Hi, I'd like you to start on a remote control car with mecanum wheels: it should drive ahead, sideways and diagonally, and spin on the spot. It's for children from eight up, playing on living-room floors and rugs. We'll sell it under our own brand and a contract factory will build it, about 100,000 a year, so it has to go together the same way every time without skilled fitting. I want the look of a desert racer, with a crew aboard and lights that really work.

It has to fit our packing tray, so no more than 220 mm long, 140 wide and 120 high, and 420 g ready to drive. On a flat floor I want at least 0.6 m/s, and it should climb a 20 degree ramp. Sideways driving goes wrong when a wheel loses the floor, so with one wheel up on an 8 mm bump the other three must still touch. Keep 10 mm clear underneath. Children will hit chair legs: a wheel must take 30 N from the front at axle height.

It works with our existing 2.4 GHz handset and our 3.7 V lithium charger, and charging happens outside the car. Plan on 4 W in normal driving and 0.4 hours per charge. It has to pass EN 71-1 and EN IEC 62115. The battery may only be reached with a tool, and whatever holds it shut mustn't get lost. Our service desk also wants parents to be able to change a worn wheel with an ordinary small screwdriver.

**Design reasoning**

The ramp and the speed set the drive. I budget 380 g, which weighs 3.73 N. A 20 degree ramp then needs 3.73 × sin 20 = 1.28 N, or 8.5 mN m at each of four wheels of 26.5 mm radius. Mecanum rollers at 45 degrees push along their own axes, so the tyres need a friction coefficient of √2 × tan 20 = 0.51. That calls for a soft tread.

**Wheels that roll without thumping**

Each wheel is 53 mm across and has eight barrel rollers. The treads are 18 mm long, 10 mm across the middle and 8.25 mm at the ends. Where one roller hands over to the next, the wheel's radius dips by about 0.2 mm. Six rollers of the same length would dip by 0.8 mm, and the car would rattle on a wooden floor.

The rollers are TPE moulded over polypropylene cores, and turn on 2 mm steel pins. The pins lie in blind slots between two ABS plates, so closing the wheel traps all eight. Four screws join the plates, and one central screw holds the wheel on a 6 mm hexagon. That screw is all a parent has to undo. Wheels come in two hands, and from above the top rollers must form an X. The factory has to keep the hands apart.

**A motor for each wheel, inside 140 mm**

Every wheel needs its own direction and speed, so there are four motors. I take the 130 frame: 17 g, 10,700 rpm and 3.6 mN m at stall on 3.7 V. A 280-frame motor weighs about 42 g. Four of those would add 100 g and break the 420 g limit.

Two motors end to end across each axle would be the simplest layout, but it pushes each gear train 16 mm outward and makes the car 157 mm wide. So I put one motor ahead of the axle and one behind, with their shafts pointing to opposite sides. They stand on edge. The pair then takes 35.4 mm along the car, including a 5.2 mm channel for the solder tabs; laid flat, the cans alone would take 40.2 mm. This costs height, but 11.3 mm of ground clearance remain at ride height.

Three spur stages of module 0.5, 8:33, 9:24 and 9:24, give 29.3:1. The wheel turns at 365 rpm unloaded, which is 1.0 m/s. With 90% efficiency a stage, it gets 20 mN m at the motor's rated torque and 77 at stall. Two stages would need wheels of about 43 teeth, 21.5 mm across, where 24 teeth take 12 mm. The gears are acetal. At stall the last mesh carries 77 / 6 = 12.8 N on teeth 4.8 mm wide, about 21 MPa with a form factor of 0.25. There is no slip clutch, so the electronics must protect a blocked motor. The 1.1 A limit is the stall current itself, so this rests on a timed cut-off in the firmware, which isn't in the model yet and must come before release.

The first gear idles on the output shaft's own 2 mm spigot, which keeps the train in a round drum behind the wheel. The output shafts and gear pins lie in the split between two ABS pod halves; the motors sit 1.5 mm lower. The factory lays everything in from above and closes six screws.

**Keeping all four wheels down**

With rigid axles, an 8 mm bump under one wheel lifts another off the floor. One fixed axle and one rocking axle would cure that, but a bump under the fixed one tilts the whole body 4.7 degrees, and I would need two axle designs. Instead both pods are the same, one turned half round. Each hangs on a wishbone that swings under the chassis, and rolls on a spigot at the wishbone's tip. Two coil shocks on each axle carry the body. One braced wishbone also replaces a set of separate links with their ball ends.

A shock has 6 mm of travel in and 2.6 mm out. With the chassis level, an 8 mm bump raises the axle's middle by 4 mm and rolls it 4.7 degrees, which uses 5.2 mm of the nearer shock. The travel runs out at about 9 mm. The springs have 9 turns of 0.5 mm stainless wire and a rate of 0.12 N/mm. Fitted 2.8 mm short of their free length, they give 0.33 N each, which holds the body at ride height.

The chair leg is the hard case. 30 N on one wheel, 49.2 mm from the middle, bends the spigot with 1,476 N mm. At its 7.4 mm root, hollowed to about 3 mm, that is 38 MPa; at the retaining groove about half the moment is left on a thinner section, some 40 MPa. So the wishbone is glass-filled nylon. The 3 mm steel output shaft sees 30 × 12.2 = 366 N mm, or 138 MPa.

**Chassis, power and body**

A tub 67 × 50 mm carries the cell in a bay underneath. A 14500 cell of 3.7 V and 0.5 Ah holds 1.85 Wh, enough for 0.46 hours at 4 W. Its door has two hooks and a captive M2.5 screw in a brass insert. One board above the bay carries the 2.4 GHz receiver, the controller and the motor bridges. Each motor is limited to 1.1 A, so four stalled motors draw 4.4 A through a 5 A plug.

Four leads run in a slack loop from the cover's end to each pod, where the halves grip them. They pass through a keel under the inner motor to reach the tabs.

The body is a tubular cage round a cockpit with two drivers. A one-piece cage would trap the mould, so the sides are drawn sideways and joined by cross frames with pegs and cement. Three LEDs on one comb-shaped board reach up into the roof lamps.

At 100,000 a year, all the plastic pieces made for this car are injection moulded, with draft, mostly thin walls and slides only where a side hole needs one. The output shaft is cold-headed, the springs are coiled, and the pins, screws, motors and cell are bought.

The factory builds pods, wheels, shocks and body aside. It fits switch and board in the tub, hangs the pods, plugs in the motors, and screws on the cover with its shocks, whose feet it caps on the pods. Guards, body, wheels and cell follow. For service, four screws from below free the body, and four more open the cover over the board, once the guards are off and the shocks are pulled off their upper balls.

**Against the brief**

- Size: met, 200 × 124.8 × 107.2 mm against 220 × 140 × 120, over rollers, wheel badges and lamps.
- Mass: met on the 380 g budget against 420; the estimates add up to 366 g.
- Speed: met by calculation, about 0.75 m/s against 0.6, even at the motors' rated torque. Rugs are not shown: the pile's drag has to be measured against the wheels' 20 mN m.
- Ramp: torque is met, 20 mN m against 8.5. Grip is to be tested.
- 8 mm bump: met, with the limit at about 9 mm.
- Clearance: met at ride height, 11.3 mm under the pods' skid posts, but not quite at full travel. With the body pressed fully down the pods tilt by 8.9 degrees, and the inner end of a level keel would come down to about 9.2 mm. So the keel's underside slopes up over its last 8 mm. It ends 13.2 mm below the axle and 20.9 mm behind it, where 26.5 − 13.2 × cos 8.9 − 20.9 × sin 8.9 = 10.2 mm remain. The dip between rollers and their play on the pins take 0.3 mm of that, so 10 mm is just missed there: the shocks' inward travel must shrink slightly. The keel's floor rises with its underside, and the motor leads still fit over it.
- 30 N knock: the shaft holds, 138 MPa against about 180 at yield. The spigot isn't shown to: the stress rise in its groove must still be worked out, against about 110 MPa for moist glass-filled nylon. The pod's journal, the trunnions' clamps, the shocks' end stops, the drive sleeve and the whole wheel are to be tested.
- 3.7 V, 4 W and 0.4 hours: met by calculation, 0.46 hours with a new cell. A 14% fade uses that up, so its cycle life has to be checked. Real consumption is to be tested.
- Motion, crew and lights: four separate drives, two drivers and three LEDs are there; mixing the drives is a matter of firmware, to be tested.
- Handset and charger: the receiver is on board, and the cell unplugs for charging; pairing and the fit of the charger's plug are to be tested. I need the handset's protocol from you, and the charger's current, which must suit 0.5 Ah.
- Battery access and wheel change: met, one screw each.
- EN 71-1 and EN IEC 62115: to be tested.
- Volume: the processes suit 100,000 a year. Assembly without skilled fitting is to be tested, as the motors' leads are soldered and the wheels' hands must be kept apart. Either hand fits every hexagon, so the hubs need keying.

I accept some weak spots. The pods are closed only by their seam, so fine dust can reach the gears. The shocks are dry and have no bump rubbers, so they knock at the end of their travel. The spigot's 0.1 mm of play lets a pod yaw by about 0.7 degrees. With all four motors stalled the cell may sag to about 2.8 V, so the full stall torque is there for one wheel, not four. The cemented cage can't be taken apart for repair.

design.py (build123d, millimetres) builds the pieces and their assembly, and ends with product, the parts list, where each made piece names the folder of its shop programs. Its other words: bodies: what moves as one, the first standing still; joins: how the copies of a body hold; joints: a tree, each at 0 in the pose drawn; stops: copies that meet at the end of a range; loops: pins that close a linkage; couples: gears, screws, belts and cables; rolls: how it runs on the floor; springs: their two ends; cables: drawn only; order: each copy with the way it comes from, and how far; show: about six seconds of the product at work; along: threaded on before the wire is fixed; yearly: how many are made in a year; spec: the ratings, loads, sizes and flows of such a product; drives: what moves each axis. Part 1 of 3:

FILE: design.py
"""Radio-controlled crawler on four mecanum wheels. x forward, y left, z up."""
import functools
import math

from build123d import *


# ---- Moulding and screws
DRAFT = 1
WALL = 1.5
PILOT, CLEAR, RECESS, BOSS, CUP = 1.6, 2.3, 4.2, 4.2, 6.2  # for 2 mm tapping screws
SCREW_L, BODY_SCREW_L = 6, 8
PEG, PEG_HOLE, PEG_L = 1.2, 1.3, 1.6  # pegs of the cage's cross frames

# ---- Wheels; z is the wheel's axis, pointing outward
AXLE_X, WHEEL_R, WHEEL_Y = 73.5, 26.5, 49.2
ROLLERS, ROLLER_AT, ROLLER_TILT = 8, 21.5, 45
TREAD_L, CORE_L, CORE_D, CORE_BELLY, ROLLER_BORE = 18, 20.8, 6.8, 7.1, 2.2
PIN_D, ROLLER_PIN_L, PIN_FLOAT = 2, 26, 0.3  # the pins are bought cut to 0.1; their seats are longer by the float
PLATE_R, PLATE_Z, SCOOP_R = 19.8, 13, 5.6
LOBE_IN, LOBE_OUT, LOBE_R = 10.7, 14.1, 3.2  # a lobe's faces, along its roller
DIMPLE_FROM, DIMPLE_TO, BADGE_ANGLE = 13.4, (17.2, 13), 11  # the crease between two lobes
RIM_POCKET, RIM_WALL, RIM_GATE = (15.6, 18.2, -4, 4), 1.5, (14.7, 6)  # a pocket cores the rim out behind each roller
GATE_MARK = (1.2, 0.15)  # in each tread
DISH_R, DISH_FLOOR_R, DISH_Z, DISH_STEPS = 14.2, 11.4, 9.8, 4
HUB_HOLE, HUB_Z, BOLT_R = 5.4, 10.2, 5.3
INNER_DISH_R, INNER_DISH_Z = 14.2, 10.6
WHEEL_SCREW_R, SPIGOT_L = 11.2, 1
HEX_AF, SLEEVE_Y = 6, 37.25  # the wheel's drive hexagon
WHEEL_TURN = {"front left": 34, "front right": 22, "rear left": 31, "rear right": 0}

# ---- Axle pods; origin on the axle, x away from the chassis
POD_WALL, POD_TOP, POD_BOTTOM, POD_LEDGE, POD_HALF = 1.3, 10.1, -13.1, 5.2, 14.5
POD_NOSE, POD_TAIL, BAY_X, BAY_Y = 23, -26, 18.1, 12.9
BULGE_R, BULGE_X, POD_CHAMFERS = 45, 24.7, (20.5, -21)  # the chamfers start at these x on the underside
POD_SCREWS = [(21.2, 0, 1.5), (0, 0, 7.3), (-22.3, 7.6, 1.5), (-22.3, -7.6, 1.5)]  # x, y, seat of the head
RING_R, RING_Y, DRUM_R, DRUM_Y = 10.4, 19.1, 8.1, 37
EAR_AT, EAR_TOP, EAR_FOOT, EAR_SPIGOT = (-9.2, 33.7), 4.6, -5.8, 1  # a screw beside each wheel bearing; its spigot sets the halves to each other
BEAM_HALF, BEAM_TOP, FORK_T, CAP_T, CAP_SCREW_Y = 4.2, 8.3, 1.4, 2, 33.9
POD_WIRES_X, KEEL_Y, KEEL_Z = -20.9, (3.6, 12), -14.4  # the keel carries the leads under the inner motor
KEEL_RISE = (-13, 0.15)  # from this x the keel rises toward the chassis, by so much per mm
WIRE_D, WIRE_GRIP = 0.9, 0.8  # the motors' leads, and the gap in which the halves grip them
# 130-frame motor
MOTOR_X, MOTOR_Z, MOTOR_D, MOTOR_FLATS, MOTOR_L = 10.15, -1.5, 20.1, 15.1, 25
MOTOR_NOSE, MOTOR_BELL, MOTOR_SHAFT, MOTOR_OUT, MOTOR_OVERALL = (6.15, 1.7), (10, 2.3), 2, 9.4, 38
TAB_SPAN, TAB_W, TAB_T, TAB_OUT, TAB_BACK = 15.2, 2, 0.1, 8.5, 2.2  # its two solder tabs, so far from its axis and its back; they face the pod's middle
# Three spur stages, 8:33, 9:24 and 9:24
MODULE, SHIFT, MOTOR_TEETH, FIRST_TEETH, PINION_TEETH, GEAR_TEETH = 0.5, 0.5, 8, 33, 9, 24
RATIO = FIRST_TEETH / MOTOR_TEETH * (GEAR_TEETH / PINION_TEETH) ** 2
LAY_X, BACKLASH, PINION_TOOTH = MODULE * (PINION_TEETH + GEAR_TEETH) / 2, 0.12, 0.9
PINION_Y, FIRST_Y, SECOND_Y, OUTPUT_Y = (14.7, 18), (15.3, 17.3), (20.9, 22.9), (26.6, 31.4)
PINION_HUB, PINION_END = 4, MOTOR_L / 2 + MOTOR_OUT  # pressed on until it is flush with the motor's shaft
STEP_Y, GEAR_PIN_Y, GEAR_PIN_L, GEAR_BORE = 23.8, 18.65, 15, 2.12
GATE_R, GATE_WELL_D, GATE_SUNK = 4, 1.6, 0.25  # a gear's gate lies in a well, clear of its thrust faces
SHAFT_D, SHAFT_Y, SADDLE_PLAY, END_PLAY, LEAD_IN = 3, (13, 43), 0.12, 0.25, 0.3
SHAFT_COLLAR_D, SHAFT_COLLAR_Y = 4.6, (30.8, 31.7)  # the output gear is pressed up to it
THRUST_Y = SHAFT_COLLAR_Y[1] + END_PLAY

# ---- Suspension
LINK_X, LINK_Z, LINK_Y, LINK_SLOPE, TRUNNION_D, TRUNNION_Y = 29, 42.3, 14.5, 45, 2.8, 19.3
SPIGOT_D, SPIGOT_CORE, SPIGOT_PLAY, COLLAR_D = 7.4, 3, 0.1, 9.2  # the pod's roll pivot
JOURNAL_L, GROOVE_D, GROOVE_S = 7.8, 5.8, (4, 5.4)  # a rib in the journal holds the spigot by its groove
CLAMP_SCREW, CLAMP_T, CLAMP_Z = (23.3, 18.4), 2, LINK_Z - TRUNNION_D / 2 - 0.1
EYE_AT, EYE_D, EYE_W, EYE_BALL = (62.3, 22, 63.4), 9.2, 4.6, 6
FOOT_AT, FOOT_BALL, BALL_PLAY = (-1, 23, 7.7), 4.4, 0.2
FORK_W, FORK_Z = 3.8, 1.5
EYE_LIP, STUD_NECK, STUD_SLOT, EYE_BOSS_Y, EYE_BOSS_R, EYE_BAR_R = 5.4, 5, (1.2, 17), 19.2, 3.4, 2.8  # the eye's lip snaps over the slotted ball
SEAT_S, SEAT_D, COLLAR_S, TUBE_D, TUBE_BORE, LIP_L = 5.5, 9, 25, 6.6, 4.3, 2.5  # along the shock from its foot
ROD_D, DROOP, BUMP = 3.9, 2.6, 6
BARB_R, BARB_W, BARB_L, PRONG_L, PRONG_GAP = 2.7, 1.6, 1.8, 9, 1.4  # the rod's split end snaps into two slots of the tube
SPRING_D, SPRING_WIRE, SPRING_COILS, SPRING_FREE = 8.5, 0.5, 9, 22.3

# ---- Chassis
TUB_X, TUB_Y, TUB_CORNER, FLOOR_Z, SEAM_Z, SHOULDER_Z, HUMP_Y, HUMP_Z = 33.5, 25, 5.5, 39.5, 56, 62.5, 17.6, 71
CELL_BAY, CELL_ROOF_Z, CELL_D, CELL_L, CELL_Y = (28, 11), 54.4, 14.4, 52, 3.4  # 14500 cell
DOOR_SCREW, DOOR_PAD, HOOK_X, HOOK_W, PLUG_Y, PLUG = (0, 15), 2.3, 17, 5, -7.2, (24.8, 6.9, 4.4)
PLUG_PITCH, PLUG_LATCH = 3, (-10.5, 1.5, 3.4, 3.6)  # Micro-Fit 3.0, single row; its thumb latch: from, to, width and height
CAPTIVE_D, CAPTIVE_L, WAIST_D, WAIST_L, RETAINER = 2.5, 10, 1.8, 6, (5, 0.5)  # the door's M2.5 captive screw and its washer
INSERT_D, INSERT_L, INSERT_Z = 3.5, 4, 42.7
TONGUE, COVER_SCREW, COVER_POST_Z = (0.6, 0.8), (21.2, 20.4), 57.3  # the cover laps over the tub's tongue and has four screws
SWITCH_Y, SWITCH_EARS, SWITCH_TRAVEL, SWITCH_Z = -18, 7.5, 3, 44.5
BOARD, BOARD_Z, BOARD_SCREW_Y, SOCKET_Y = (48, 30, 1.2), 60.8, 8.5, 10.8
LAMP_SOCKET, CELL_PADS = (-20, 10.6), (18.6, -11.4, 4.6)  # on the board: x, y, and the pads' pitch
BODY_SCREW, BODY_SEAT_Z = (13.3, 20), SHOULDER_Z - 2 * WALL  # up through tub and cover into the cockpit's legs
CHEEK_Y, CHEEK_TOP, GRILLE_AT, GRILLE_PITCH = (12.7, 16.3), (70, 65.2), (71, 51.5), 7.8
GUARD_Y, GUARD_BAR, GUARD_RINGS, RING_Z, DAMPER_D, DAMPER_Y = 27.2, 1.8, (21, -17.4), 43.2, 3.9, 19.2
LAMP_WIRE_AT, PLUG_WAY, DECK_RESTS, LEAD_Z = (-30, 9), (6.6, 5.2), (29, 4), SEAM_Z + 1.1  # the way passes a JST PH plug

# ---- Body; the cage's knots on the left side
BAR = 2.2
KNOT = {
    "roof rear": (-29.5, 21.7, 97.5), "roof front": (2.6, 21.7, 97.5),
    "A": (22.5, 29.2, 81), "B": (9, 30.3, 78.8), "C": (-26.5, 30.3, 78), "tip": (45, 24.7, 84.5),
    "wing": (54.5, 18.6, 82.6), "nose": (65, 10, 79.3), "nose top": (67.4, 7.4, 84.2), "nose foot": (64.6, 10, 74.2),
    "rail": (35.2, 26.7, 72.6), "rail bend": (46.5, 21.6, 73), "rail strut": (55.5, 15, 73.4),
    "sill front": (24, 29, 60.6), "sill": (9, 30.3, 58.6), "sill rear": (-16.5, 30.3, 58.2), "waist": (-21, 30.3, 67),
    "hip": (-38.3, 26.7, 77), "hip low": (-34, 27.8, 67.4), "stay": (-53.5, 20.4, 76), "tail": (-63.8, 14, 75.3),
    "tail low": (-58.5, 17.4, 73.4), "tail foot": (-66, 13.6, 67.7),
}
PANEL_KNOTS = ["C", "B", "A", "tip", "rail", "sill front", "sill", "sill rear", "waist"]
PANEL_T, WEB_IN, WEB_OUT = 1.1, -1.4, 0.05  # across the cage's flank
CAGE_SCREWS, CAGE_SCREW_Z, CAGE_SEAT_Y = (-14, 4), 72, 26.4
PANEL_PEGS = [(-5, 64), (22, 72)]
DECK_Z, DASH_Z, DRIVER_AT, HELMET_D, HELMET_Z = 75.5, 82.3, (-19.5, 14.5), 9.4, 95.8
SPARE_X, SPARE_D, SPARE_H, SPARE_RIBS = -48.4, 25, 10.2, 30
BONNET_ROWS = [(24.6, 26.6, 82.7, 84.2), (35, 24.6, 84.7, 86.6), (45, 22.6, 86.7, 88.2), (50, 21, 86.6, 88.1),
               (54.5, 18.2, 85.7, 87.2), (58.3, 13.5, 84.4, 85.6)]  # x, half width, edge, crown
BONNET_SCREWS, SKIN_T = (32, 48), 1.2
ROOF_Z, ROOF_X, ROOF_Y, PEAK, ROOF_PEG = 99.9, (-30.6, 3.6), 22.4, (8.4, 95.7), (-14, 16)
LAMP_X, LAMP_PITCH, LAMP_W, LAMP_H, LAMP_L, LAMP_Z, LAMP_FRONT = 0.2, 12.3, 6.4, 4.8, 5.6, 104.8, 1.4
STALK_W, STALK_T, LAMP_WINDOW = 3, 2, 2  # the window lets the LED shine out
LAMP_BOARD_X, LAMP_BOARD_T, STRIP_Z, FINGER_TOP, LAMP_PADS = -1.7, 0.8, (94.5, 98.1), 106.3, (4.4, 8)  # a comb with an LED in each lamp


# ---- Moulded forms
def area(points):
    return sum(a[0] * b[1] - b[0] * a[1] for a, b in zip(points, points[1:] + points[:1])) / 2


def outline(points, r=0, plane=Plane.XY):
    """A flat face with rounded corners."""
    face = Face(Wire.make_polygon([(*p, 0) for p in (points if area(points) > 0 else points[::-1])]))
    return plane * (face.fillet_2d(r, face.vertices()) if r else face)


def rect(x0, x1, y0, y1):
    return [(x0, y0), (x1, y0), (x1, y1), (x0, y1)]


def both_sides(half):
    return [*half, *((x, -y) for x, y in reversed(half) if y)]


def inset(points, by):
    """The outline, moved inward."""
    turn = math.copysign(1, area(points))
    moved = []
    for a, b, c in zip(points[-1:] + points, points, points[1:] + points[:1]):
        u, v = (Vector(*b) - Vector(*a)).normalized(), (Vector(*c) - Vector(*b)).normalized()
        k = turn * by / (1 + u.dot(v))
        moved.append((b[0] - (u.Y + v.Y) * k, b[1] + (u.X + v.X) * k))
    return moved


def block(points, z0, z1, r=0, draft=DRAFT, shift=0):
    """A pad or pocket with its outline at z0, narrowing toward z1, where it may be shifted along x."""
    lean = abs(z1 - z0) * math.tan(math.radians(draft))
    low, high = [(*p, z0) for p in points], [(x + shift, y, z1) for x, y in inset(points, lean)]
    sides = [[low[k - 1], low[k], high[k], high[k - 1]] for k in range(len(points))]
    pad = Solid(Shell([Face(Wire.make_polygon(p)) for p in [low, high, *sides]])).fix()
    return pad.fillet(r, [e for e in pad.edges() if abs(e.center().Z - (z0 + z1) / 2) < 0.001]) if r else pad


def box(x0, x1, y0, y1, z0, z1):
    return Solid.make_box(abs(x1 - x0), abs(y1 - y0), abs(z1 - z0), Plane((min(x0, x1), min(y0, y1), min(z0, z1))))


def rod(a, b, d, end_d=None):
    way = Vector(b) - Vector(a)
    plane = Plane(a, z_dir=way)
    return Solid.make_cone(d / 2, end_d / 2, way.length, plane) if end_d else Solid.make_cylinder(d / 2, way.length, plane)


def post(x, y, z0, z1, d, draft=DRAFT):
    """A boss or cored hole of diameter d at z0, narrowing toward z1."""
    return rod((x, y, z0), (x, y, z1), d, d - 2 * abs(z1 - z0) * math.tan(math.radians(draft)) if draft else None)


def hole(x, y, z0, z1, d):
    return rod((x, y, z0), (x, y, z1), d)


def pilot(mouth, end):
    """A cored hole for a tapping screw."""
    return rod(mouth, end, PILOT + 0.08, PILOT + 0.08 - (Vector(end) - Vector(mouth)).length / 45)


def bore(d, z0, z1):
    """A hole on the z axis with a lead-in at z0."""
    step = math.copysign(LEAD_IN, z1 - z0)
    return turned([(0, z0), (d / 2 + LEAD_IN, z0), (d / 2, z0 + step), (d / 2, z1), (0, z1)])


def centred(x, y, length, width):
    return rect(x - length / 2, x + length / 2, y - width / 2, y + width / 2)


def ball(at, d):
    return Solid.make_sphere(d / 2, Plane(at, z_dir=(0.3, 0.5, 0.8)))


def across(points, y0, y1, r=0):
    """A side view (x, z), drawn out from y0 to y1."""
    return Solid.extrude(outline(points, r, Plane.XZ.offset(-y0)), (0, y1 - y0, 0))


def turned(points, a=(0, 0, 0), way=(0, 0, 1)):
    """A half section (radius, length), turned about the line from a."""
    return Plane(a, z_dir=way) * Solid.revolve(outline(points, plane=Plane.XZ), 360, Axis.Z)


def tubing(runs):
    """Round bars along each run (diameter, knot, knot, ...), with a knuckle at each bend and end."""
    knots = {}
    for d, *points in runs:
        knots.update({p: max(d, knots.get(p, 0)) for p in points})
    return [*(ball(p, d + 0.2) for p, d in knots.items()), *(rod(a, b, d) for d, *points in runs for a, b in zip(points, points[1:]))]


def right(point):
    return (point[0], -point[1], *point[2:])


def other_hand(part):
    with BuildPart() as twin:
        add(part.mirror(Plane.XZ).fix())
    return twin.part


def corners(x, y):
    return [(i * x, j * y) for i in (1, -1) for j in (1, -1)]


# ---- Wheels
ROLLER_FRAME = Plane((ROLLER_AT, 0, 0), x_dir=(1, 0, 0), z_dir=(0, math.sin(math.radians(ROLLER_TILT)), math.cos(math.radians(ROLLER_TILT))))
ROUND_WHEEL = [Rot(0, 0, k * 360 / ROLLERS) for k in range(ROLLERS)]
WHEEL_SCREWS = [(WHEEL_SCREW_R * math.cos(k * math.pi / 2), WHEEL_SCREW_R * math.sin(k * math.pi / 2)) for k in range(4)]


def roller_scoop(grow=0):
    """Room for one roller, open toward the other plate."""
    r = SCOOP_R + grow
    with BuildPart() as scoop:
        with BuildSketch(ROLLER_FRAME.offset(LOBE_IN + grow)):
            with BuildLine():
                ThreePointArc((-r, 0), (0, -r), (r, 0))
                Polyline((r, 0), (r + 1, 14), (-r - 0.4, 14), (-r, 0))
            make_face()
        extrude(amount=-20)
    return scoop.part


def pin_slot():
    """The blind seat of a roller pin."""
    r, end = PIN_D / 2 + 0.05, (ROLLER_PIN_L + PIN_FLOAT) / 2
    with BuildPart() as slot:
        with BuildSketch(ROLLER_FRAME.offset(end)):
            with BuildLine():
                ThreePointArc((-r, 0), (0, -r), (r, 0))
                Polyline((r, 0), (r, r), (-r, r), (-r, 0))
            make_face()
        extrude(amount=-4)
        with BuildSketch(Plane(ROLLER_FRAME.origin, x_dir=ROLLER_FRAME.y_dir, z_dir=(1, 0, 0))):
            Polygon((r, end), (r, end - 4), (r + 4.1, end - 4), align=None)
        extrude(amount=r, both=True)
    return slot.part


def rim_pocket(grow=0):
    """Its roof follows the dimple over it."""
    slope = Plane((17.3, -2.2, PLATE_Z - 3.6), z_dir=(0.66, -0.56, 0.5))
    return block(inset(rect(*RIM_POCKET), -grow), -0.1, PLATE_Z - RIM_WALL + grow, 0.6, 0.6).split(slope.offset(grow), Keep.BOTTOM)


@functools.cache
def wheel_rim():
    """What both plates of a right-handed wheel share: a dimpled skirt with eight lobes."""
    with BuildPart() as lobe:
        with BuildSketch(ROLLER_FRAME.offset(LOBE_IN)) as side:
            Polygon((-8, -6.4), (-3.6, -6.4), (LOBE_R + 1.3, -0.6), (-6.4, 7.8), (-8, 7.8), align=None)
            fillet(side.vertices().sort_by(Axis.X)[-1], LOBE_R)
        extrude(amount=LOBE_OUT - LOBE_IN)
        split(bisect_by=Plane.XY.offset(PLATE_Z), keep=Keep.BOTTOM)
        top = [e for e in lobe.faces().sort_by(Axis(ROLLER_FRAME.origin, ROLLER_FRAME.z_dir))[-1].edges() if e.center().X > ROLLER_AT - 2.5]
        fillet(top, 0.9)
    # One flank of each dimple is the lobe's outer face, the other covers the next roller
    reach = LOBE_OUT * math.sqrt(2)
    start, end = Vector(DIMPLE_FROM, reach - PLATE_Z, PLATE_Z), Vector(*DIMPLE_TO, reach - DIMPLE_TO[1])
    crease = Plane(start - (end - start) * 0.2, z_dir=end - start)
    flanks = [crease.to_local_coords(crease.origin + way) for way in (Vector(1, 0, 0), Vector(-0.1, 1, 0))]
    with BuildPart() as dimple:
        with BuildSketch(crease) as vee:
            Polygon((0, 0), *(tuple(Vector(f.X, f.Y).normalized() * 24)[:2] for f in flanks), align=None)
            fillet(vee.vertices().sort_by_distance((0, 0, 0))[0], 1.5)
        extrude(amount=22, dir=crease.z_dir)
    with BuildPart() as rim:
        with BuildSketch(Plane.XZ):
            with BuildLine():
                Polyline((PLATE_R, PLATE_Z - 1.6), (PLATE_R + 0.25, 0), (0, 0), (0, PLATE_Z), (PLATE_R - 1.6, PLATE_Z))
                RadiusArc((PLATE_R - 1.6, PLATE_Z), (PLATE_R, PLATE_Z - 1.6), 1.75)
            make_face()
        revolve()
        add([turn * dimple.part for turn in ROUND_WHEEL], mode=Mode.SUBTRACT)
        add([turn * lobe.part for turn in ROUND_WHEEL])
        add([turn * roller_scoop() for turn in ROUND_WHEEL], mode=Mode.SUBTRACT)
        add([turn * pin_slot() for turn in ROUND_WHEEL], mode=Mode.SUBTRACT)
        add([turn * rim_pocket() for turn in ROUND_WHEEL], mode=Mode.SUBTRACT)
        badge = block([(15.1, -2), (17.7, -1.5), (17.7, 2.2), (15.1, 2.4)], PLATE_Z - 0.3, PLATE_Z + 0.2, draft=30)
        add([turn * Rot(0, 0, BADGE_ANGLE) * badge for turn in ROUND_WHEEL])
    return rim.part


def hexagon(af, z0, z1, draft=0.5):
    r = af / math.sqrt(3)
    return block([(r * math.cos(k * math.pi / 3), r * math.sin(k * math.pi / 3)) for k in range(6)], z0, z1, draft=draft)


def handed_rim(hand):
    return wheel_rim() if hand > 0 else wheel_rim().mirror(Plane.XZ)


def outer_plate(hand):
    rise, run = (PLATE_Z - DISH_Z) / DISH_STEPS, (DISH_R - DISH_FLOOR_R) / DISH_STEPS
    steps = [p for k in range(DISH_STEPS) for p in ((DISH_FLOOR_R + k * run, DISH_Z + k * rise), (DISH_FLOOR_R + k * run + 0.3, DISH_Z + (k + 1) * rise))]
    with BuildPart() as plate:
        add(handed_rim(hand))
        add(turned([(0, HUB_Z), (7.4, HUB_Z), (8.6, DISH_Z), *steps, (steps[-1][0], PLATE_Z + 1), (0, PLATE_Z + 1)]), mode=Mode.SUBTRACT)
        with Locations((0, 0, HUB_Z - 0.5)), PolarLocations(BOLT_R, 6, 30):
            Sphere(1.1)
        add(turned([(4.1, -1), (14.4, -1), (14.1, DISH_Z - 0.6), (12, DISH_Z - 1.6), (4.3, DISH_Z - 1.3)]), mode=Mode.SUBTRACT)
        add([post(x, y, DISH_Z - 0.5, -SPIGOT_L, BOSS + 0.3) for x, y in WHEEL_SCREWS])
        add([Rot(0, 0, 90 * k) * block(rect(WHEEL_SCREW_R, 15, -0.8, 0.8), DISH_Z - 0.4, 0) for k in range(4)])
        add([pilot((x, y, -SPIGOT_L), (x, y, DISH_Z - 2)) for x, y in WHEEL_SCREWS], mode=Mode.SUBTRACT)
        add([post(0, 0, HUB_Z + 0.5, WALL, HUB_HOLE), hole(0, 0, 0, WALL, CLEAR)], mode=Mode.SUBTRACT)
    return plate.part


def inner_plate(hand):
    with BuildPart() as plate:
        add(handed_rim(hand))
        add(turned([(0, INNER_DISH_Z), (INNER_DISH_R - 0.5, INNER_DISH_Z), (INNER_DISH_R + 0.8, PLATE_Z + 1), (0, PLATE_Z + 1)]), mode=Mode.SUBTRACT)
        add(turned([(4.7, -1), (14.4, -1), (14.1, INNER_DISH_Z - 1.6), (4.9, INNER_DISH_Z - 1.6)]), mode=Mode.SUBTRACT)
        add([post(x, y, INNER_DISH_Z - 1, 0, CUP + 0.5) for x, y in WHEEL_SCREWS])
        for x, y in WHEEL_SCREWS:
            add([post(x, y, INNER_DISH_Z, SPIGOT_L + WALL, RECESS + 0.3), hole(x, y, 0, 3, CLEAR), hole(x, y, 0, SPIGOT_L, BOSS + 0.1)], mode=Mode.SUBTRACT)
        add(hexagon(HEX_AF + 0.12, INNER_DISH_Z, 0), mode=Mode.SUBTRACT)
    return plate.part


def make_outer_plate_rh():
    return outer_plate(1)


def make_outer_plate_lh():
    return outer_plate(-1)


def make_inner_plate_rh():
    return inner_plate(1)


def make_inner_plate_lh():
    return inner_plate(-1)


def make_roller_core():
    """The bore bears in its middle and opens toward both ends."""
    half_section = [(CORE_D / 2, CORE_L / 2), (ROLLER_BORE / 2 + 0.1, CORE_L / 2), (ROLLER_BORE / 2, 2.5)]
    with BuildPart() as core:
        with BuildSketch(Plane.XZ) as half:
            Polygon((CORE_BELLY / 2, 0), *both_sides(half_section), align=None)
            fillet([v for v in half.vertices() if abs(v.X - CORE_D / 2) < 0.01], 0.7)
        revolve()
    return core.part


def make_roller_tread():
    """The barrel lies on the wheel's rolling circle."""
    end = TREAD_L / 2
    end_r = math.sqrt(WHEEL_R**2 - end**2 / 2) - ROLLER_AT - 0.1
    with BuildPart() as tread:
        with BuildSketch(Plane.XZ):
            with BuildLine():
                ThreePointArc((end_r, -end), (WHEEL_R - ROLLER_AT, 0), (end_r, end))
                Polyline((end_r, end), (ROLLER_BORE, end), (ROLLER_BORE, -end), (end_r, -end))
            make_face()
        revolve()
        add([make_roller_core(), rod((WHEEL_R - ROLLER_AT - GATE_MARK[1], 0, 0), (WHEEL_R - ROLLER_AT + 0.1, 0, 0), GATE_MARK[0], GATE_MARK[0] + 0.5)], mode=Mode.SUBTRACT)
    return tread.part


def make_dowel(length):
    with BuildPart() as pin:
        Cylinder(PIN_D / 2, length, align=(Align.CENTER, Align.CENTER, Align.MIN))
        chamfer(pin.edges().filter_by(GeomType.CIRCLE), 0.2)
    return pin.part


# ---- Drive; z is the pod's y
def gear_face(teeth, shift):
    """Involute teeth of 20 degrees with round roots, one of them on +x. Pinions are shifted out and topped; wheels are shifted in and carry the backlash."""
    pitch, press = MODULE * teeth / 2, math.radians(20)
    addendum, dedendum, thick, flare, rise = (0.8, 1.3, PINION_TOOTH, 0, 0.1) if shift > 0 else (1.1, 1.1, math.pi * MODULE - PINION_TOOTH - BACKLASH, 0.09, 0.16)
    base, root, tip = pitch * math.cos(press), pitch + MODULE * (shift - dedendum), pitch + MODULE * (shift + addendum)
    half = lambda r: thick / 2 / pitch + math.tan(press) - press - (math.tan(a := math.acos(min(base / r, 1))) - a)
    at = lambda r, angle: (r * math.cos(angle), r * math.sin(angle))
    flank, spread, edges = (base, base + 0.4 * (tip - base), tip), half(base) + flare / root, []
    for k in range(teeth):
        mid, step = 2 * math.pi * k / teeth, 2 * math.pi / teeth
        up, down = [at(r, mid - half(r)) for r in flank], [at(r, mid + half(r)) for r in reversed(flank)]
        foot, heel = at(root + rise, mid - spread), at(root + rise, mid + spread)
        edges += [Edge.make_line(foot, up[0]), Edge.make_three_point_arc(*up), Edge.make_line(up[2], down[0]), Edge.make_three_point_arc(*down),
                  Edge.make_line(down[2], heel), Edge.make_three_point_arc(heel, at(root, mid + step / 2), at(root + rise, mid + step - spread))]
    return Face(Wire(edges))


def make_pinion():
    with BuildPart() as pinion:
        extrude(Plane.XY.offset(PINION_Y[0]) * gear_face(MOTOR_TEETH, SHIFT), PINION_Y[1] - PINION_Y[0], dir=(0, 0, 1))
        add(post(0, 0, PINION_Y[1], PINION_END, PINION_HUB))
        add(bore(MOTOR_SHAFT - 0.05, PINION_Y[0], PINION_END), mode=Mode.SUBTRACT)
    return pinion.part


def compound_gear(teeth, wheel, end):
    hub = wheel[0] - (0.55 if teeth == FIRST_TEETH else 0.2)
    with BuildPart() as gear:
        extrude(Plane.XY.offset(wheel[0]) * gear_face(teeth, -SHIFT), wheel[1] - wheel[0], dir=(0, 0, 1))
        extrude(Plane.XY.offset(wheel[1]) * gear_face(PINION_TEETH, SHIFT), end - wheel[1], dir=(0, 0, 1))
        add(hole(0, 0, hub, wheel[0], 4.2))
        add([bore(GEAR_BORE, hub, end), hole(GATE_R, 0, wheel[0], wheel[0] + GATE_SUNK, GATE_WELL_D)], mode=Mode.SUBTRACT)
    return gear.part


def make_first_gear():
    return compound_gear(FIRST_TEETH, FIRST_Y, STEP_Y - 0.4)


def make_second_gear():
    with BuildPart() as gear:
        add(compound_gear(GEAR_TEETH, SECOND_Y, SHAFT_COLLAR_Y[1]))
        add(turned([(1.4, SECOND_Y[1]), (3.1, SECOND_Y[1]), (3, OUTPUT_Y[0] - 0.8), (1.4, OUTPUT_Y[0] - 0.8)]))
    return gear.part


def make_output_gear():
    with BuildPart() as gear:
        extrude(Plane.XY.offset(OUTPUT_Y[0]) * gear_face(GEAR_TEETH, -SHIFT), OUTPUT_Y[1] - OUTPUT_Y[0], dir=(0, 0, 1))
        add(turned([(2.9, OUTPUT_Y[0]), (4, OUTPUT_Y[0]), (3.95, OUTPUT_Y[1] - 2), (2.95, OUTPUT_Y[1] - 2)]), mode=Mode.SUBTRACT)
        add(post(0, 0, OUTPUT_Y[0], STEP_Y, 5.8))
        add([bore(SHAFT_D - 0.08, SHAFT_COLLAR_Y[0], STEP_Y), hole(0, 0, SHAFT_COLLAR_Y[0], OUTPUT_Y[1], SHAFT_COLLAR_D + 0.3),
             hole(GATE_R, 0, OUTPUT_Y[1], OUTPUT_Y[1] - GATE_SUNK, GATE_WELL_D)], mode=Mode.SUBTRACT)
    return gear.part


SHAFT_PROFILE = [(0, SHAFT_Y[0]), (PIN_D / 2 - 0.3, SHAFT_Y[0]), (PIN_D / 2, SHAFT_Y[0] + 0.3), (PIN_D / 2, STEP_Y), (SHAFT_D / 2, STEP_Y + 0.8),
                 *((d / 2, SHAFT_COLLAR_Y[0]) for d in (SHAFT_D, SHAFT_COLLAR_D)), *((d / 2, SHAFT_COLLAR_Y[1]) for d in (SHAFT_COLLAR_D, SHAFT_D)),
                 (SHAFT_D / 2, SHAFT_Y[1] - 0.4), (SHAFT_D / 2 - 0.4, SHAFT_Y[1]), (0, SHAFT_Y[1])]


def make_output_shaft():
    """Knurled on each side of its collar: the output gear goes on from the inner end, the drive sleeve from the outer until it bottoms."""
    with BuildPart() as shaft:
        with BuildSketch(Plane.XZ):
            Polygon(*SHAFT_PROFILE, align=None)
        revolve()
    return shaft.part


def make_drive_sleeve():
    with BuildPart() as sleeve:
        shoulder = WHEEL_Y - INNER_DISH_Z - 0.2
        add(hexagon(HEX_AF, shoulder, WHEEL_Y))
        add(post(0, 0, shoulder, SLEEVE_Y, 7.4))
        add([bore(SHAFT_D - 0.08, SLEEVE_Y, SHAFT_Y[1]), pilot((0, 0, WHEEL_Y), (0, 0, SHAFT_Y[1]))], mode=Mode.SUBTRACT)
    return sleeve.part


def make_motor():
    """The can of a 130 motor; its front face is at z = 0, its terminals on the flat at +x."""
    with BuildPart() as can:
        with BuildSketch():
            Circle(MOTOR_D / 2)
            Rectangle(MOTOR_FLATS, MOTOR_D, mode=Mode.INTERSECT)
        extrude(amount=-MOTOR_L)
        add([hole(0, 0, 0, MOTOR_NOSE[1], MOTOR_NOSE[0]), hole(0, 0, -MOTOR_L, -MOTOR_L - MOTOR_BELL[1], MOTOR_BELL[0])])
        add(box(MOTOR_FLATS / 2, MOTOR_FLATS / 2 + 1.4, -4.25, 4.25, -MOTOR_L + 0.3, -MOTOR_L + 4))
        with Locations((TAB_OUT, 0, TAB_BACK - MOTOR_L)):
            Box(TAB_T, TAB_SPAN, TAB_W)
        add(hole(0, 0, -30, 5, MOTOR_SHAFT + 0.06), mode=Mode.SUBTRACT)
    return can.part


def make_motor_rotor():
    with BuildPart() as rotor:
        add(hole(0, 0, MOTOR_OUT - MOTOR_OVERALL, MOTOR_OUT, MOTOR_SHAFT))
    return rotor.part


# ---- Pods
def drafted(solid, y0, y1):
    """What lies between y0 and y1, with both end faces leaning in from the pod's split."""
    lean = 20 * math.tan(math.radians(0.7))
    ends = [(y0, 0), (y0 + lean, -20), (y1 - lean, -20), (y1, 0), (y1 - lean, 20), (y0 + lean, 20)]
    return solid & Solid.extrude(outline(ends, plane=Plane.YZ.offset(-40)), (80, 0, 0))


def barrel(x, r, y0, y1, z=0):
    """A round housing or room across the pod. One that lies under the split rises straight to it."""
    body = rod((x, y0 - 1, z), (x, y1 + 1, z), 2 * r)
    return drafted(body + box(x - r, x + r, y0 - 1, y1 + 1, z, 0) if z else body, y0, y1)


def saddle(x, d, y0, y1, z=0):
    seat = rod((x, y0, z), (x, y1, z), d)
    return seat + box(x - d / 2, x + d / 2, y0, y1, z, 0) if z else seat


def two_sides(solids):
    """The pod's left side, and the same turned half round for its right."""
    return [turn * solid for turn in (Rot(), Rot(0, 0, 180)) for solid in solids]


def from_split(points, low, high, r=0):
    return block(points, 0, low, r) + block(points, 0, high, r)


def bay_profile(grow, half_y):
    """The motor bay from the side: its shoulders follow the cans."""
    x, r = BAY_X + grow, MOTOR_D / 2 + 0.25 + grow
    floor, rise = POD_BOTTOM + POD_WALL - grow, MOTOR_Z + math.sqrt(r**2 - (x - 0.1 - MOTOR_X) ** 2)
    with BuildPart() as bay:
        with BuildSketch(Plane.XZ):
            with BuildLine():
                Polyline((-MOTOR_X, MOTOR_Z + r), (MOTOR_X, MOTOR_Z + r))
                Polyline((x - 0.1, rise), (x, 0), (x - 0.2, floor), (0.2 - x, floor), (-x, 0), (0.1 - x, rise))
                RadiusArc((MOTOR_X, MOTOR_Z + r), (x - 0.1, rise), r)
                RadiusArc((0.1 - x, rise), (-MOTOR_X, MOTOR_Z + r), r)
            make_face()
        extrude(amount=half_y + 1, both=True)
    return drafted(bay.part, -half_y, half_y)


POD_NOSE_PLAN, POD_TAIL_PLAN = (rect(math.copysign(15, x), x, 0.3 - POD_HALF, POD_HALF - 0.3) for x in (POD_NOSE, POD_TAIL))
ROOM_R = DRUM_R - POD_WALL


def pod_chamfers(grow=0):
    """What is taken off under nose and tail."""
    z = POD_BOTTOM + grow * math.sqrt(2)
    return [across([(x - 4 * s, z - 4), (x + 8 * s, z + 8), (x + 8 * s, z - 4)], -20, 20) for x, s in zip(POD_CHAMFERS, (1, -1))]


def keel_slope(grow=0):
    """What is taken off under the keel's inner end, which dips when the body is pressed down."""
    (x, rise), z = KEEL_RISE, KEEL_Z + grow
    return across([(x + 5, z - 5 * rise), (x - 12, z + 12 * rise), (x - 12, z - 5 * rise)], 0, 15)


def pod_bulge(grow=0):
    return ball((BULGE_X - BULGE_R, 0, 0), 2 * (BULGE_R + grow)) & box(POD_NOSE - 1, BULGE_X + 1, -13.6, 13.6, POD_BOTTOM + 1, POD_LEDGE)


@functools.cache
def pod_rooms():
    """The hollows of the pod."""
    ends = [from_split(inset(plan, POD_WALL), POD_BOTTOM + POD_WALL + 0.1, POD_LEDGE - POD_WALL) - pod_chamfers(POD_WALL)
            for plan in (POD_NOSE_PLAN, POD_TAIL_PLAN)]
    gears = [barrel(0, RING_R - POD_WALL, POD_HALF + 0.1, FIRST_Y[1] + 0.45), barrel(-MOTOR_X, 3.3, POD_HALF + 0.15, PINION_Y[1] + 0.8, MOTOR_Z),
             barrel(-MOTOR_X, PINION_HUB / 2 + 0.5, PINION_Y[1], PINION_END + 0.7, MOTOR_Z),
             barrel(0, ROOM_R, SECOND_Y[0] - 0.35, THRUST_Y), barrel(LAY_X, ROOM_R - 0.1, SECOND_Y[0] - 0.4, SECOND_Y[1] + 0.6),
             barrel(LAY_X, 3.5, SECOND_Y[1], THRUST_Y - 0.05), barrel(0, ROOM_R - 0.6, THRUST_Y + POD_WALL, DRUM_Y - WALL)]
    return [bay_profile(0, BAY_Y), *ends, *two_sides(gears)]


def pod_saddles(grow=0):
    """Seats of the motors, shafts, gear pins and the wishbone's spigot."""
    seats = [(-MOTOR_X, MOTOR_NOSE[0] + 0.1, BAY_Y - 1, POD_HALF + 0.4, MOTOR_Z), (MOTOR_X, MOTOR_BELL[0] + 0.1, BAY_Y - 1, POD_HALF + 0.5, MOTOR_Z),
             (MOTOR_X, 3.4, POD_HALF, POD_HALF + 2.3, MOTOR_Z),
             (0, GEAR_BORE, BAY_Y - 1, POD_HALF + 1, 0), (0, 6.8, FIRST_Y[1], SECOND_Y[0], 0),
             (LAY_X, PIN_D + 0.08, GEAR_PIN_Y - PIN_FLOAT / 2, GEAR_PIN_Y + GEAR_PIN_L + PIN_FLOAT / 2, 0),
             (0, SHAFT_D + SADDLE_PLAY, OUTPUT_Y[1], DRUM_Y + 1, 0)]
    r, rib = (SPIGOT_D + SPIGOT_PLAY) / 2 + grow, GROOVE_D / 2 + 0.3 + grow
    a, b = GROOVE_S[0] + 0.12 + grow, GROOVE_S[1] - 0.12 - grow
    journal = turned([(0, -1.6), (r, -1), (r, a), (rib, a), (rib, b), (r, b), (r, JOURNAL_L + 1), (0, JOURNAL_L + 1)], (POD_TAIL, 0, 0), (1, 0, 0))
    return [*two_sides([saddle(x, d + 2 * grow, y0, y1 + grow, z) for x, d, y0, y1, z in seats]), journal]


@functools.cache
def pod_shell():
    """Both halves of a pod as one hollow body."""
    pin_end = GEAR_PIN_Y + GEAR_PIN_L
    with BuildPart() as pod:
        add(bay_profile(POD_WALL, POD_HALF))
        add([from_split(plan, POD_BOTTOM + 0.1, POD_LEDGE) for plan in (POD_NOSE_PLAN, POD_TAIL_PLAN)])
        add(pod_bulge())
        # Drums round the axles
        add(two_sides([barrel(0, RING_R, POD_HALF - 0.6, RING_Y), barrel(0, DRUM_R, RING_Y - 1, DRUM_Y), barrel(-MOTOR_X, 4.6, POD_HALF - 0.7, 23.9, MOTOR_Z),
                       barrel(LAY_X, DRUM_R - 0.1, RING_Y - 0.3, SECOND_Y[1] + 1.9), barrel(LAY_X, 4.8, SECOND_Y[1] + 1, pin_end + 1.3)]))
        # Caps over each motor's end bell and the stub of its shaft
        add(two_sides([barrel(MOTOR_X, MOTOR_BELL[0] / 2 + POD_WALL, POD_HALF - 0.8, POD_HALF + 1.8, MOTOR_Z), barrel(MOTOR_X, 3.2, POD_HALF + 1, POD_HALF + 3.6, MOTOR_Z)]))
        add(pod_rooms(), mode=Mode.SUBTRACT)
        # The spigot's journal fills the tail between its screws
        plan = rect(POD_TAIL + 0.9, -BAY_X, -POD_SCREWS[2][1], POD_SCREWS[2][1])
        add([block(plan, POD_BOTTOM + 1, 0, draft=0.5), block(inset(plan, 0.06), POD_LEDGE - 1, 0, draft=0.6)])
        add(pod_saddles(), mode=Mode.SUBTRACT)
    return pod.part


POD_EARS = [(side * EAR_AT[0], side * EAR_AT[1]) for side in (1, -1)]


def pod_ears(z, d):
    """The ears of one half, each tied to its drum."""
    x, y = EAR_AT
    return [ear - Compound(pod_rooms()[3:]) for ear in two_sides([post(x, y, 0, z, d) + block(rect(x, -4, y - 1.7, y + 1.7), 0, z * 0.9)])]


def nose_ribs(z):
    return [pod_bulge(0.25) & block(rect(POD_NOSE + 0.5, BULGE_X + 1, y - 0.6, y + 0.6), 0, z, draft=2) for y in (-4.6, 0, 4.6)]


def make_pod_lower():
    with BuildPart() as lower:
        add(pod_shell())
        split(bisect_by=Plane.XY, keep=Keep.BOTTOM)
        for x, y, seat in POD_SCREWS:
            top = seat - WALL
            add(post(x, y, POD_BOTTOM + 0.8, top, BOSS + (0.7 if top else 0.5), 0.7))
            if abs(x) > BAY_X:
                add(block(rect(x, POD_TAIL + 0.7 if x < 0 else POD_NOSE - 0.5, y - 1.9, y + 1.9), POD_BOTTOM + 0.9, -0.3, draft=0.6))
        add([*pod_ears(EAR_FOOT, CUP - 0.6), *nose_ribs(-7.5)])
        spigot = [(0, -1), (BOSS / 2, -1), (BOSS / 2, EAR_SPIGOT - LEAD_IN), (BOSS / 2 - LEAD_IN, EAR_SPIGOT), (0, EAR_SPIGOT)]
        add([turned(spigot, (x, y, 0)) for x, y in POD_EARS])
        # Keel, skid posts under the drums, and the notches under nose and tail
        add(block(rect(POD_TAIL + 4, POD_NOSE - 2, *KEEL_Y), POD_BOTTOM + 0.5, KEEL_Z) - keel_slope())
        add(block(rect(POD_TAIL + 8.4, POD_NOSE - 5.4, KEEL_Y[0] + POD_WALL, KEEL_Y[1] - POD_WALL), POD_BOTTOM + POD_WALL + 0.2, KEEL_Z + POD_WALL) - keel_slope(POD_WALL),
            mode=Mode.SUBTRACT)
        for side in (1, -1):
            add(post(-side, side * 19.5, -3, KEEL_Z - 0.8, 7.4) - Compound(pod_rooms()[3:]) - saddle(0, 6.8, -25, 25))
            add(post(-side, side * 19.5, KEEL_Z - 1, -RING_R - 0.3, 4.4), mode=Mode.SUBTRACT)
        add(block(rect(POD_NOSE - 4.2, POD_NOSE - 0.6, -5.3, 5.3), POD_BOTTOM + 0.8, POD_BOTTOM + 4.8))
        add([*pod_chamfers(), block(rect(POD_NOSE - 3.1, POD_NOSE + 3, -4, 4), KEEL_Z, POD_BOTTOM + 3.5),
             block(rect(POD_TAIL - 3, -BAY_X - 1.5, -4.9, 4.9), KEEL_Z - 0.1, -SPIGOT_D / 2 - 1.7), pod_wire_notch()], mode=Mode.SUBTRACT)
        for x, y, seat in POD_SCREWS:
            add([pilot((x, y, seat - WALL), (x, y, seat - WALL - 5.2)), post(x, y, KEEL_Z, seat - WALL - 6.5, 2.5)], mode=Mode.SUBTRACT)
        add([pilot((x, y, EAR_SPIGOT), (x, y, EAR_SPIGOT - 5.4)) for x, y in POD_EARS], mode=Mode.SUBTRACT)
    return lower.part


def make_pod_upper():
    fx, fy, fz = FOOT_AT
    with BuildPart() as upper:
        add(pod_shell())
        split(bisect_by=Plane.XY, keep=Keep.TOP)
        for x, y, seat in POD_SCREWS:
            roof = POD_TOP if seat > POD_LEDGE else POD_LEDGE
            add(post(x, y, roof - 0.5, seat - WALL, CUP))
            add([post(x, y, roof + 1, seat, RECESS + 0.1), hole(x, y, seat, seat - WALL, CLEAR)], mode=Mode.SUBTRACT)
        add([*pod_ears(EAR_TOP, CUP + 0.4), *nose_ribs(POD_LEDGE - 0.8)])
        for x, y in POD_EARS:
            add([post(x, y, BEAM_TOP, EAR_SPIGOT + WALL, RECESS + 0.1), hole(x, y, 0, EAR_TOP, CLEAR + 0.2)], mode=Mode.SUBTRACT)
        # One spigot's seat is round, the other drawn out toward it
        with BuildSketch():
            with Locations(POD_EARS[0]):
                Circle(BOSS / 2 + 0.03)
            with Locations(POD_EARS[1]):
                SlotCenterToCenter(0.5, BOSS + 0.06, rotation=math.degrees(math.atan2(*EAR_AT[::-1])))
        extrude(amount=EAR_SPIGOT + 0.1, mode=Mode.SUBTRACT)
        # Beams with the sockets of the shocks' feet; a socket's dome stays clear of the gears
        for side in (1, -1):
            beam = block(rect(fx - BEAM_HALF, fx + BEAM_HALF, side * (RING_Y - 0.5), side * (DRUM_Y - 0.3)), 4, BEAM_TOP)
            add(beam - rod((0, -40, 0), (0, 40, 0), 2 * ROOM_R + 1) - Compound(pod_rooms()[3:]))
            add(ball((fx, side * fy, fz), FOOT_BALL + BALL_PLAY + 2).split(Plane.XY.offset(fz - 0.1), Keep.BOTTOM))
            add(post(fx, side * CAP_SCREW_Y, ROOM_R + 0.6, 2.2, 3.8))
            add([ball((fx, side * fy, fz), FOOT_BALL + BALL_PLAY), pilot((fx, side * CAP_SCREW_Y, BEAM_TOP), (fx, side * CAP_SCREW_Y, 3))], mode=Mode.SUBTRACT)
            add(hole(fx, side * fy, fz, BEAM_TOP + 1, FOOT_BALL + BALL_PLAY + 0.04), mode=Mode.SUBTRACT)
        # Gussets from the bay's sides to the rings
        add([block(centred(x, y, 1.1, 3.2), 6, POD_TOP - 0.4) - Compound(pod_rooms()[3:]) for x, y in corners(6.4, POD_HALF + 1.2)])
        # Tread plate: four diamond frames, a row of studs, and a seam across
        for x, y in corners(6.4, 6.4):
            diamond = [(x - 3.5, y), (x, y - 5), (x + 3.5, y), (x, y + 5)]
            add(block(diamond, POD_TOP - 0.1, POD_TOP + 0.35, draft=20))
            add(block(inset(diamond, 0.7), POD_TOP + 0.4, POD_TOP + 0.05, draft=20), mode=Mode.SUBTRACT)
        add([block([(-1.3, y), (0, y - 1.3), (1.3, y), (0, y + 1.3)], POD_TOP - 0.1, POD_TOP + 0.35, draft=20) for y in (-10.4, -7.4, -4.4, 4.4, 7.4, 10.4)])
        add(block(rect(2.3, 2.8, -POD_HALF, POD_HALF), POD_TOP + 0.05, POD_TOP - 0.2, draft=20), mode=Mode.SUBTRACT)
        # Ribs on the ledges of nose and tail
        add([block(centred(POD_SCREWS[0][0], j * y, 2.4, 1), POD_LEDGE - 0.1, POD_LEDGE + 0.3, draft=20) for y in (4.5, 7, 9.5) for j in (1, -1)])
        add([block(centred(POD_TAIL + 1.7, j * y, 2.4, 1), POD_LEDGE - 0.1, POD_LEDGE + 0.3, draft=20) for y in (1.25, 3.75, 11.5) for j in (1, -1)])
    return upper.part


def pod_wire_notch():
    """The four leads are laid in here side by side, and the upper half presses on them."""
    return box(POD_WIRES_X - 2.3, POD_WIRES_X + 2.3, -BAY_Y + 0.5, -POD_HALF - 1, 0, -WIRE_GRIP)


def make_foot_cap():
    """A fork over the shock's ball."""
    low, end, screw = BEAM_TOP - FOOT_AT[2], DRUM_Y - 0.5 - FOOT_AT[1], CAP_SCREW_Y - FOOT_AT[1]
    with BuildPart() as cap:
        add(block(rect(0.1 - BEAM_HALF, BEAM_HALF - 0.1, -3.6, end), low, low + CAP_T, 0.8))
        with BuildSketch(Plane.YZ):
            Polygon((-4, low + FORK_T), (4.5, low + FORK_T), (7.2, low + CAP_T), (-4, low + CAP_T), align=None)
        extrude(amount=BEAM_HALF, both=True, mode=Mode.SUBTRACT)
        add([rod((0, -5, 0), (0, 0, 0), FOOT_BALL + BALL_PLAY), ball((0, 0, 0), FOOT_BALL + BALL_PLAY + 0.04)], mode=Mode.SUBTRACT)
        for height, width in ((low + FORK_T, FORK_W + 0.8), (FORK_Z, FORK_W)):
            with BuildSketch(Plane.XY.offset(height)):
                SlotCenterPoint((0, -3), (0, 0), width)
        loft(ruled=True, mode=Mode.SUBTRACT)
        with BuildSketch(Plane.XY.offset(FORK_Z)):
            SlotCenterPoint((0, -3), (0, 0), FORK_W)
        extrude(amount=-FORK_T, mode=Mode.SUBTRACT)
        add(hole(0, screw, low, low + CAP_T, CLEAR), mode=Mode.SUBTRACT)
    return cap.part


# ---- Suspension
LINK_PLACE, LINK_PLANE = Pos(LINK_X, 0, LINK_Z), Plane.XY.rotated((0, LINK_SLOPE, 0))
LINK_OUTSIDE, LINK_INSIDE = [(0, LINK_Y + 1.4), (8, LINK_Y + 1.4), (24.2, 2.6)], [(0, LINK_Y - 1.4), (7, LINK_Y - 1.4), (20.2, 0)]

LINK_FACES, BRACE_AT, BRACE_W, BRACE_T = (-1.3, 2.7), 12, 1.8, 1.9
CLAMP_PLAN = both_sides([(-3, 2.4), (2.4, 2.4), (3.6, 1.8), (LINK_X + 1.5 - CLAMP_SCREW[0], 1.8)])
SPIGOT_AT = (AXLE_X + POD_TAIL - LINK_X, 0, WHEEL_R - LINK_Z)


def spigot_core(to=JOURNAL_L):
    """The pin that hollows the spigot."""
    return turned([(0, -1.6), (SPIGOT_CORE / 2 - 0.1, -1.6), (SPIGOT_CORE / 2 - 0.1 + (to + 1.6) / 60, to), (0, to)], SPIGOT_AT, (1, 0, 0))


def make_wishbone():
    """A sloping fork with a Y-shaped brace and upright flanks. The origin is on the trunnions' axis; the spigot points along x into the pod."""
    r, collar, neck, (a, b) = SPIGOT_D / 2, COLLAR_D / 2, GROOVE_D / 2, GROOVE_S
    spigot = [(0, -3.6), (2.4, -3.6), (collar, -1.4), (collar, -0.5), (r + 0.4, -0.5), (r, -0.1), (r, a), (neck + 0.2, a), (neck, a + 0.2),
              (neck, b - 0.2), (neck + 0.2, b), (r, b), (r, JOURNAL_L - LEAD_IN), (r - LEAD_IN, JOURNAL_L), (0, JOURNAL_L)]
    fork, slope = [*both_sides(LINK_OUTSIDE), *both_sides(LINK_INSIDE)[::-1]], math.radians(LINK_SLOPE)
    with BuildPart() as link:
        add([LINK_PLANE * block(fork, 0, face, draft=1.5, shift=-face * math.tan(slope)) for face in LINK_FACES])
        split(bisect_by=Plane((0, 0, 0), z_dir=LINK_PLANE.x_dir), keep=Keep.TOP)
        with BuildSketch(LINK_PLANE):
            SlotArc(Edge.make_three_point_arc((6.2, LINK_Y - 0.3), (BRACE_AT, 0), (6.2, 0.3 - LINK_Y)), BRACE_W)
            with Locations((BRACE_AT, 0)):
                Rectangle(10.5, BRACE_W, align=(Align.MIN, Align.CENTER))
        extrude(amount=BRACE_T / math.cos(slope), dir=(0, 0, 1))
        for side in (1, -1):
            add([rod((0, side * (LINK_Y - 1.6), 0), (0, side * (LINK_Y + 1.6), 0), 4.2), rod((0, side * LINK_Y, 0), (0, side * TRUNNION_Y, 0), TRUNNION_D)])
        add(turned(spigot, SPIGOT_AT, (1, 0, 0)))
        add(spigot_core(), mode=Mode.SUBTRACT)
    return link.part


def make_link_clamp():
    """Shuts a trunnion into its groove, and lies in a recess that keeps it from turning."""
    with BuildPart() as clamp:
        add(block(CLAMP_PLAN, 0, -CLAMP_T))
        add(hole(0, 0, 0, -CLAMP_T, CLEAR), mode=Mode.SUBTRACT)
    return clamp.part


FOOT = Vector(AXLE_X + FOOT_AT[0], FOOT_AT[1], WHEEL_R + FOOT_AT[2])
SHOCK_L = (Vector(EYE_AT) - FOOT).length
TUBE_S = SEAT_S + BUMP
BARB_S = TUBE_S + LIP_L + DROOP
ROD_S = BARB_S + BARB_L + 1.4
BORE_S = ROD_S + BUMP + 0.5


def make_shock_rod():
    """Ball foot, spring seat and a rod with two barbed prongs; z runs from the ball to the eye."""
    r = ROD_D / 2
    with BuildPart() as part:
        add(turned([(0, 1), (1, 1), (1, 3.7), (SEAT_D / 2, SEAT_S - 0.9), (SEAT_D / 2, SEAT_S - 0.06), (r, SEAT_S), (r, ROD_S - 0.4), (r - 0.4, ROD_S), (0, ROD_S)]))
        Sphere(FOOT_BALL / 2)
        barbs = turned([(0, BARB_S), (BARB_R, BARB_S), (BARB_R, BARB_S + 0.4), (r - 0.2, BARB_S + BARB_L), (0, BARB_S + BARB_L)])
        add(barbs & box(-BARB_W / 2, BARB_W / 2, -BARB_R - 1, BARB_R + 1, BARB_S - 1, ROD_S))
        gap = centred(0, ROD_S, PRONG_GAP + 0.08, 2 * PRONG_L)
        add([Plane.YZ * block(gap, i * (r + 0.2), 0, PRONG_GAP / 2 - 0.05) for i in (1, -1)], mode=Mode.SUBTRACT)
    return part.part


def tube_bore(start=TUBE_S):
    """With a lead-in at its mouth for the rod's barbs."""
    r = TUBE_BORE / 2
    return turned([(0, start), (r + 0.4, start), *([(r + 0.4, TUBE_S)] if start < TUBE_S else []), (r, TUBE_S + 0.7), (r - 0.13, BORE_S), (0, BORE_S)])


def make_shock_tube():
    """Eye, spring collar and tube in one; y points away from the car. The ends of its two slots stop the rod's barbs."""
    r, seat, half, lip = EYE_D / 2, (EYE_BALL + BALL_PLAY) / 2, EYE_W / 2, EYE_LIP / 2
    behind, eye = -math.sqrt(seat**2 - lip**2), Plane.XY.offset(SHOCK_L)
    with BuildPart() as tube:
        with BuildSketch(eye) as ring:
            Polygon((0, -half), (r - 0.05, -half), (r, 0), (r - 0.05, half), (0, half), align=None)
            fillet([v for v in ring.vertices() if abs(v.X - r + 0.05) < 0.01], 1)
        revolve(axis=Axis(eye.origin, (0, 1, 0)))
        with BuildSketch(Plane.XZ):
            Polygon((0, TUBE_S), (TUBE_D / 2, TUBE_S + 0.06), (TUBE_D / 2, COLLAR_S), (SEAT_D / 2, COLLAR_S + 0.03), (SEAT_D / 2, COLLAR_S + 1),
                    (2.9, COLLAR_S + 1.2), (1.6, COLLAR_S + 2.6), (0, COLLAR_S + 2.6), align=None)
        revolve()
        with BuildSketch(eye):
            with BuildLine():
                Polyline((seat, 0), (seat + 0.15, half), (0, half), (0, -half), (seat, -half), (lip, behind - 0.2), (lip, behind))
                RadiusArc((lip, behind), (seat, 0), -seat)
            make_face()
        revolve(axis=Axis(eye.origin, (0, 1, 0)), mode=Mode.SUBTRACT)
        slot = rect(-BARB_W / 2 - 0.2, BARB_W / 2 + 0.2, TUBE_S + LIP_L - 0.03, BARB_S + BARB_L + BUMP + 0.3)
        add([tube_bore(), *(Plane.XZ * block(slot, j * (TUBE_D / 2 + 0.5), j) for j in (1, -1))], mode=Mode.SUBTRACT)
    return tube.part


def make_spring():
    with BuildPart() as spring:
        with BuildSketch():
            Circle(SPRING_D / 2)
            Circle(SPRING_D / 2 - SPRING_WIRE, mode=Mode.SUBTRACT)
        extrude(amount=COLLAR_S - SEAT_S)
    return spring.part


# ---- Chassis
TUB_PLAN = both_sides([(TUB_X, TUB_Y - TUB_CORNER), (TUB_X - TUB_CORNER, TUB_Y), (TUB_CORNER - TUB_X, TUB_Y), (-TUB_X, TUB_Y - TUB_CORNER)])
BAY_PLAN = rect(-CELL_BAY[0], CELL_BAY[0], -CELL_BAY[1], CELL_BAY[1])
FLOOR_TOP, RETAINER_Z = FLOOR_Z + WALL, FLOOR_Z - RETAINER[1] - 0.2


def tub_outside():
    return block(TUB_PLAN, SEAM_Z, FLOOR_Z, 4)


def link_pockets(grow=0):
    """Room for the wishbones' arms and trunnions and for their clamps, open from below."""
    arm = lambda i, j: block(rect(i * (LINK_X - 2.4 - grow), i * (TUB_X + (-0.6 if grow else 2)), j * (LINK_Y - 1.85 - grow), j * (LINK_Y + 1.85 + grow)),
                             FLOOR_Z + grow / 2, LINK_Z + 2.9 + grow)
    groove = lambda i, j: block(rect(i * (LINK_X - 1.55 - grow), i * (LINK_X + 1.55 + grow), j * LINK_Y, j * (TRUNNION_Y + 0.7 + grow)),
                                FLOOR_Z + grow / 2, LINK_Z + 1.5 + grow)
    plan = inset([*CLAMP_PLAN[:4], (CLAMP_PLAN[3][0], CLAMP_PLAN[-1][1]), CLAMP_PLAN[-1]], -0.2 - grow * 0.9)
    recess = lambda i, j: block([(i * (CLAMP_SCREW[0] + x), j * (CLAMP_SCREW[1] + y)) for x, y in plan], FLOOR_Z + grow * 0.7, CLAMP_Z + grow)
    if grow:
        return [f(i, j) for i, j in corners(1, 1) for f in (arm, groove, recess)]
    seat = lambda i, j: saddle(0, TRUNNION_D + 0.2, j * LINK_Y, j * (TRUNNION_Y + 0.7)).moved(Pos(i * LINK_X, 0, LINK_Z))
    way_in = lambda i, j: box(i * LINK_X - 1.5, i * LINK_X + 1.5, j * LINK_Y, j * (TRUNNION_Y + 0.7), FLOOR_Z, LINK_Z)
    return [f(i, j) for i, j in corners(1, 1) for f in (arm, seat, way_in, recess)]


def body_wells(grow=0):
    """The driver reaches the body's screws through these."""
    return [post(x, y, FLOOR_Z, BODY_SEAT_Z + grow, RECESS + 0.5 + grow, 0.7) for x, y in corners(*BODY_SCREW)]


def hook_slots():
    """The door's hooks rest on the floor in these slots; the cell's lead leaves through one."""
    return [block(rect(x - HOOK_W / 2 - 1.2, x + HOOK_W / 2 + 1.2, -CELL_BAY[1] - 3, -CELL_BAY[1] + 1.5), CELL_ROOF_Z + 2, FLOOR_TOP, draft=3)
            for x in (-HOOK_X, HOOK_X)]


def guard_pilots(side, to=TUB_Y + 1):
    return [pilot((x, side * TUB_Y, RING_Z), (x, side * (TUB_Y - 5.6), RING_Z)) + rod((x, side * TUB_Y, RING_Z), (x, side * to, RING_Z), CLEAR)
            for x in GUARD_RINGS]
